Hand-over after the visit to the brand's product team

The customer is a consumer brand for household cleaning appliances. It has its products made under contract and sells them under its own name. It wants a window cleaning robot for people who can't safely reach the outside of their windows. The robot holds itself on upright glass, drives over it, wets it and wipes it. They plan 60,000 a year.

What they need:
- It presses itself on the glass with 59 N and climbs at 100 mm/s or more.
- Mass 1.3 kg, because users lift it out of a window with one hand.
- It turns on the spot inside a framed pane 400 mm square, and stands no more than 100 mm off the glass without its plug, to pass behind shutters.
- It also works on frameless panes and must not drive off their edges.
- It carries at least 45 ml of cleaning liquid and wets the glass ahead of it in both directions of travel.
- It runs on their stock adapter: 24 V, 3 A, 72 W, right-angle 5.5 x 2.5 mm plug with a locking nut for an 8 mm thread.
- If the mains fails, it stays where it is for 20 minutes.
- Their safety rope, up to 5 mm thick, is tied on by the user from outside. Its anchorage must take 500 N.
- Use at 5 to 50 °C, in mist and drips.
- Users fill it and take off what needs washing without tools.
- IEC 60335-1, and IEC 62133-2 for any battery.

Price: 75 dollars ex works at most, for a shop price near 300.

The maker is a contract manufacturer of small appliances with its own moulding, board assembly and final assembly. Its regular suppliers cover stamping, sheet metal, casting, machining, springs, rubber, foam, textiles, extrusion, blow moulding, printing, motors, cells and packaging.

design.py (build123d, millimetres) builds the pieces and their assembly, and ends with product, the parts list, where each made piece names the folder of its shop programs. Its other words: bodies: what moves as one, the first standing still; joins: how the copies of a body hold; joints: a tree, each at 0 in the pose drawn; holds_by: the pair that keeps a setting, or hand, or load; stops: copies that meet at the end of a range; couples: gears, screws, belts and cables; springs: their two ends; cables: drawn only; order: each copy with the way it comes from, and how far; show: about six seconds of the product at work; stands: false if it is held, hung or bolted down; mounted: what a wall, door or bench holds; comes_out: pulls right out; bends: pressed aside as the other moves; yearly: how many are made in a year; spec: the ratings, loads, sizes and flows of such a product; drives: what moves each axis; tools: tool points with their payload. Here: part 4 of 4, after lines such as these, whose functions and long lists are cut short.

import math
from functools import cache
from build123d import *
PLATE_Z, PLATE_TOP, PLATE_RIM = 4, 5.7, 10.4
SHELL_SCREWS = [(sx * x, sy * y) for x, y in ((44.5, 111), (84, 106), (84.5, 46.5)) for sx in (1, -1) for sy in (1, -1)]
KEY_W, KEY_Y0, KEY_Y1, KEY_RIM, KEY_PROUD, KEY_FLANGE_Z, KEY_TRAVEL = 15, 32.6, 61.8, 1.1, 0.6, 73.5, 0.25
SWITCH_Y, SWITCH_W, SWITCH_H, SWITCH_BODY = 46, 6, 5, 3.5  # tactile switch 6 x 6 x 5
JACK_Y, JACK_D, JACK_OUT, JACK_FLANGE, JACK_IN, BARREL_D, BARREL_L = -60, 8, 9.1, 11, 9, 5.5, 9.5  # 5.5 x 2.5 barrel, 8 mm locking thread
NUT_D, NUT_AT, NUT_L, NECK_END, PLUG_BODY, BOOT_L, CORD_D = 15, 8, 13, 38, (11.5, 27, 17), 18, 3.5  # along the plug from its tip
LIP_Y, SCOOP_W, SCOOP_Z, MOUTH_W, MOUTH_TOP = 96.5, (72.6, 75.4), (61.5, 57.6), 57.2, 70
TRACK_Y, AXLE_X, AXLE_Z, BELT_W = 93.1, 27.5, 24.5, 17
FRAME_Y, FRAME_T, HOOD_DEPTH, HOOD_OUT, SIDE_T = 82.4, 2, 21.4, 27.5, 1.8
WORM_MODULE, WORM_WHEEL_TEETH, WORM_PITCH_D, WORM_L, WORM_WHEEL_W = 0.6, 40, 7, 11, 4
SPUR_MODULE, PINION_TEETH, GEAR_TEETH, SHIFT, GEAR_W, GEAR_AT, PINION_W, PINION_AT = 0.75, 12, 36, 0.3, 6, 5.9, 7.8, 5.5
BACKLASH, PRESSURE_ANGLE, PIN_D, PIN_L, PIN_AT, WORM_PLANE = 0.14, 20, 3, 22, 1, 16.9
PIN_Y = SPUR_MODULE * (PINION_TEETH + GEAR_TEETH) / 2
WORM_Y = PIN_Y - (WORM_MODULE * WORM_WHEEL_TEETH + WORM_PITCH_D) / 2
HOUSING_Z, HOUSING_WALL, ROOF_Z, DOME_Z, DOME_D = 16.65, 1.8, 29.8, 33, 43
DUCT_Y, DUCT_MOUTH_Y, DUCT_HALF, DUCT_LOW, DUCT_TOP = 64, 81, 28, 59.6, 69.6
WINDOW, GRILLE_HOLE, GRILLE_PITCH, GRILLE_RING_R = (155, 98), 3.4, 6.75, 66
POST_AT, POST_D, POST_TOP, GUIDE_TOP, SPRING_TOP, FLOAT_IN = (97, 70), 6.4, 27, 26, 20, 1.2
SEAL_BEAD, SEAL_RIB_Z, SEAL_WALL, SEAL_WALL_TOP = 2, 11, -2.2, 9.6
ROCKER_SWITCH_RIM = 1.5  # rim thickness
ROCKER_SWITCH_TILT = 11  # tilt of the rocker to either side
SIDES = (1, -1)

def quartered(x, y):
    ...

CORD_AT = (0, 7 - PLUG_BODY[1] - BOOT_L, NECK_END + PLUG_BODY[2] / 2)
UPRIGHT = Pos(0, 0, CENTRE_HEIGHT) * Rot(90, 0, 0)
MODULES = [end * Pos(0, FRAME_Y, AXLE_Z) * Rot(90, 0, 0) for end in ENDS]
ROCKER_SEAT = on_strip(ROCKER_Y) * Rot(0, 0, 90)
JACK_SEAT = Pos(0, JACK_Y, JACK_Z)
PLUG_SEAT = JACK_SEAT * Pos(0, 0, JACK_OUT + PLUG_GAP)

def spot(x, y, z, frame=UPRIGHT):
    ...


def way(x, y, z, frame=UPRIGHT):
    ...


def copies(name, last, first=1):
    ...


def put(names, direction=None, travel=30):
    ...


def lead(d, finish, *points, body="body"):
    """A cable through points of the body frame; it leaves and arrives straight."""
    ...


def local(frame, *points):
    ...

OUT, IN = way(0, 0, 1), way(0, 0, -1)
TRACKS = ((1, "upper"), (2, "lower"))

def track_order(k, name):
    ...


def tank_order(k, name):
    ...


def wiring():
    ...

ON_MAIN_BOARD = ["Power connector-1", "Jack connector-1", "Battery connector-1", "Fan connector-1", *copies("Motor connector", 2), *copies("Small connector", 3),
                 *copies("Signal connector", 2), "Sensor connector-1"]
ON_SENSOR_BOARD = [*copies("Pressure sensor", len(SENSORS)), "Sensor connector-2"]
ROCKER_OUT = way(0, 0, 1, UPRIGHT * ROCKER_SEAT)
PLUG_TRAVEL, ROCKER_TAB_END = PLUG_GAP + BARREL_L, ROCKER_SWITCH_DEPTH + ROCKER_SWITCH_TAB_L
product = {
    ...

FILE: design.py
    "joints": [
        *[joint for (k, name), m in zip(TRACKS, MODULES) for joint in (
            {"name": f"{name} track", "type": "hinge", "on": "body", "moves": f"{name} drive wheel", "at": spot(AXLE_X, 0, FRAME_Y - TRACK_Y, m), "axis": way(0, 1, 0)},
            {"name": f"{name} idler", "type": "hinge", "on": "body", "moves": f"{name} idler", "at": spot(-AXLE_X, 0, FRAME_Y - TRACK_Y, m), "axis": way(0, 1, 0)},
            {"name": f"{name} worm wheel", "type": "hinge", "on": "body", "moves": f"{name} worm wheel", "at": spot(AXLE_X, PIN_Y, GEAR_AT + GEAR_W, m), "axis": way(0, 1, 0)},
            {"name": f"{name} worm", "type": "hinge", "on": "body", "moves": f"{name} worm", "at": spot(AXLE_X, WORM_Y, WORM_PLANE, m), "axis": way(1, 0, 0)})],
        {"name": "fan", "type": "hinge", "on": "body", "moves": "fan", "at": spot(0, 0, DOME_Z), "axis": IN},
        # the glass pushes the plate back against its springs until pad and tracks are level, as drawn
        {"name": "pad float", "type": "slide", "on": "body", "moves": "pad plate", "at": spot(0, 0, SPRING_TOP), "axis": OUT, "range": [GUIDE_TOP - POST_TOP, FLOAT_IN], "holds_by": "load"},
        {"name": "start key", "type": "slide", "on": "body", "moves": "key", "at": spot(0, SWITCH_Y, KEY_FLANGE_Z), "axis": IN, "range": [0, KEY_TRAVEL]},
        {"name": "power", "type": "hinge", "on": "body", "moves": "rocker", "at": spot(0, 0, ROCKER_SWITCH_RIM / 2, UPRIGHT * ROCKER_SEAT),
         "axis": way(0, 1, 0, UPRIGHT * ROCKER_SEAT), "range": [0, 2 * ROCKER_SWITCH_TILT], "holds_by": ["Rocker-1", "Power switch-1"]},
        {"name": "plug in", "type": "slide", "on": "body", "moves": "plug", "at": spot(0, 0, JACK_OUT, UPRIGHT * JACK_SEAT),
         "axis": IN, "range": [0, PLUG_TRAVEL], "comes_out": True, "holds_by": "hand"},
    ],
    "stops": [
        {"joint": "pad float", "at": GUIDE_TOP - POST_TOP, "between": ["Post washer-1", "Chassis-1"]},
        {"joint": "pad float", "at": FLOAT_IN, "between": ["Pad plate-1", "Chassis-1"]},
    ],
    "couples": [couple for k, name in TRACKS for couple in (
        {"follows": f"{name} idler", "drive": f"{name} track", "between": [f"Track wheel-{2 * k}", f"Track wheel-{2 * k - 1}"], "belt": f"Track belt-{k}"},
        {"follows": f"{name} worm wheel", "drive": f"{name} track", "ratio": -GEAR_TEETH / PINION_TEETH, "between": [f"Worm wheel-{k}", f"Output gear-{k}"]},
        {"follows": f"{name} worm", "drive": f"{name} worm wheel", "ratio": WORM_WHEEL_TEETH, "between": [f"Worm-{k}", f"Worm wheel-{k}"]})],
    "drives": [
        *[{"joint": f"{name} track", "by": [f"Track motor-{k}", f"Track motor rotor-{k}"], "rated": 0.4, "peak": 0.8, "speed": 320} for k, name in TRACKS],
        {"joint": "fan", "by": ["Fan motor-1", "Fan motor rotor-1"], "rated": 0.022, "peak": 0.05, "speed": 17000 * 6},
    ],
    "tools": [{"on": "Microfibre pad-1", "at": spot(WINDOW[0] / 2 + 20, 0, 0), "payload_kg": 0.052}],  # the payload is the liquid, which lies in the tanks
    "springs": [{"copy": f"Plate spring-{k}", "from": ["pad plate", spot(x, y, PLATE_TOP)], "to": ["body", spot(x, y, SPRING_TOP)]}
                for k, (x, y) in enumerate(quartered(*POST_AT), 1)],
    "bends": [["Chamber seal-1", "Pad plate-1"]],
    # Rails: 24 V 3 A from the adapter through plug, jack, 4 A fuse and reverse diode; 14.8 V 1.2 Ah from the battery through a 5 A fuse and its
    # diode; 10 A plugs carry both. From the joined rail the 6 A rocker feeds the track drivers, and a P-channel transistor on the main board feeds
    # the fan, the nozzles and a step-down converter for 3.3 V 1 A. The rocker's far side turns the transistor on; with the rocker off, the
    # controller keeps it on until the start key has been held down for 2 s.
    # With the transistor off, an LTC4079 that reads the pack's thermistor charges it at 0.18 A. At work the adapter gives 2.97 A at most: fan 2.1,
    # tracks 0.76, nozzles and controls 0.11. A shunt reads the adapter's current, and the controller slows the tracks to keep it under 3 A.
    # Fan motor: own driver, speed in and tachometer out, on the fan connector; its peak torque is for
    # starting, at low speed, and takes no more than 50 W. In a power cut the tracks rest and the fan is held at 15,000 rpm (56 N): 37 W and
    # 2.9 A at most, so 85% of the pack's 17.8 Wh last 24 minutes, and 20 when it has aged. Track motors: a DRV8871 each, limited to 0.7 A,
    # which at stall takes 0.3 A from the rail; their Hall encoders are on the motor connectors. Nozzle discs: a third DRV8871, with a coil and
    # a capacitor for each. Speaker: PAM8302A. Gyro: I2C on the main board. Pressure sensors: I2C through four wires to the sensor board; one tube
    # comes from the chamber, four from the edge ports. Key, lamps and both infrared receivers: five wires to each small board. There is no stop
    # button: the rocker stops the tracks, and the fan runs on.
    "cables": [
        lead(CORD_D, "#48484a rubber", *local(PLUG_SEAT, CORD_AT, Vector(CORD_AT) - (0, 2, 0)), (1.5, -125, 144.5), (5, -148, 140.5), (5.1, -150, 140.2), body="plug"),  # on to the adapter
        *wiring(),
    ],
    "order": [
        put("Chassis-1"), put(["Lamp window-1", "Fan gasket-1"], OUT, 40), put("Chamber seal-1", IN, 12),
        *track_order(1, "upper"), *track_order(2, "lower"),
        {"group": "fan unit", "steps": [put("Fan housing-1"), put(["Fan motor-1", "Fan motor rotor-1"], OUT, 60), put(copies("Fan motor screw", 3), IN, 24), put("Impeller-1", IN, 16),
                                         put("Impeller nut, thread lock-1", IN, 10)]},  # the unit is then run, and balanced to G6.3 by drilling the impeller's rim between the vanes
        put("@fan unit", OUT, 50), put(copies("Fan housing screw", 4), OUT, 60),
        {"group": "plate", "steps": [put("Pad plate-1"), put(copies("Plate spring", 4), OUT)]},
        put("@plate", IN), put(copies("Post washer", 4), OUT, 20), put(copies("Post screw", 4), OUT, 24),
        put("Battery-1", OUT), {"group": "strap", "steps": [put("Battery strap-1"), put("Battery cushion-1", IN, 6)]}, put("@strap", OUT, 20), put(copies("Strap screw", 2), OUT, 20),
        {"group": "main board", "steps": [put("Main board-1"), put(ON_MAIN_BOARD, OUT, 12)]},
        put("@main board", OUT, 40), put(copies("Main board screw", 6), OUT, 40),
        {"group": "sensor board", "steps": [put("Sensor board-1"), put(ON_SENSOR_BOARD, OUT, 12)]}, put("@sensor board", OUT, 40), put(copies("Sensor board screw", 2), OUT, 40),
        {"group": "lamp board", "steps": [put("Lamp board-1"), put("Signal connector-4", OUT, 10)]}, put("@lamp board", OUT, 50), put(copies("Lamp board screw", 2), OUT, 50),
        {"group": "key", "steps": [put("Start key-1"), put("Light pipe-1", IN, 12)]},
        {"group": "key board", "steps": [put("Key board-1"), put(["Key switch-1", "Key switch button-1"], OUT, 8), put("Signal connector-3", IN, 10)]},
        {"group": "top", "steps": [
            put("Top shell-1"), *[put(f"Lead grommet-{k}", way(s, 0, 0), 8) for k, s in enumerate(SIDES, 1)], put("DC jack-1", OUT, 26), put("Jack nut-1", IN, 60), put("Control strip-1", OUT, 14),
            put(copies("Exhaust insert", 2), IN, 60), put(copies("Insert screw", 4), IN, 50),
            put(copies("Grip pocket", 2), IN, 60), put(copies("Grip screw", 4), IN, 40), put(["Power switch-1", "Rocker-1"], ROCKER_OUT, 26),
            put("@key", IN, 66), put("@key board", IN, 52),
            put(copies("Key board screw", 2), IN, 52), put(["Speaker-1", "Speaker cone-1", "Speaker gasket-1", "Speaker terminals-1"], IN, 32)]},
        put("@top", OUT, 56), put(copies("Shell screw", len(SHELL_SCREWS)), IN, 46),  # leads and tubes are plugged first
        *tank_order(1, "Right"), *tank_order(2, "Left"),
        {"group": "pad", "steps": [put("Microfibre pad-1"), put("Pad binding-1", OUT, 6), put("Hook and loop-1", OUT, 6)]},
        put("@pad", IN, 10), put(["DC plug-1", "Plug barrel and nut-1"], OUT, 20),
    ],
    "show": [
        {"move": {"plug in": PLUG_TRAVEL}, "seconds": 0.8},
        {"move": {"power": 2 * ROCKER_SWITCH_TILT}, "seconds": 0.3},
        {"light": True, "move": {"fan": 1440, "pad float": 0.5}, "seconds": 0.7},
        {"move": {"start key": KEY_TRAVEL, "fan": 2160}, "seconds": 0.3, "steady": True},
        {"move": {"start key": 0, "fan": 7200, "upper track": 640, "lower track": 640}, "seconds": 2, "steady": True},
        {"move": {"fan": 9720, "upper track": 960, "lower track": 320}, "seconds": 1, "steady": True},
        {"move": {"fan": 12240, "upper track": 1280, "lower track": 640}, "seconds": 1, "steady": True},
    ],
    "stands": False,
    "mounted": ["Track belt-1", "Track belt-2"],  # nothing is bolted: the vacuum presses the belts on the window, and their grip holds it
    "spec": {"size": [240, None, None], "grams": 1300, "volts": 24, "watts": 72, "run_hours": 0.33, "celsius": [5, 50],
             "loads": [{"on": "Chassis-1", "newtons": 59, "way": IN},  # the suction, 6 kgf
                       {"on": "Rope anchor pin-1", "newtons": 500, "way": way(0, -1, 0)}],  # the safety rope, which the user ties round the pin from outside, stops a fall
             "flows": [{"of": "air", "bar": 0.029, "in": spot(0, 0, SEAL_RIB_Z), "out": spot(0, s * (LIP_Y - 3), DUCT_LOW + 4.5), "bore": 4} for s in SIDES]},
}
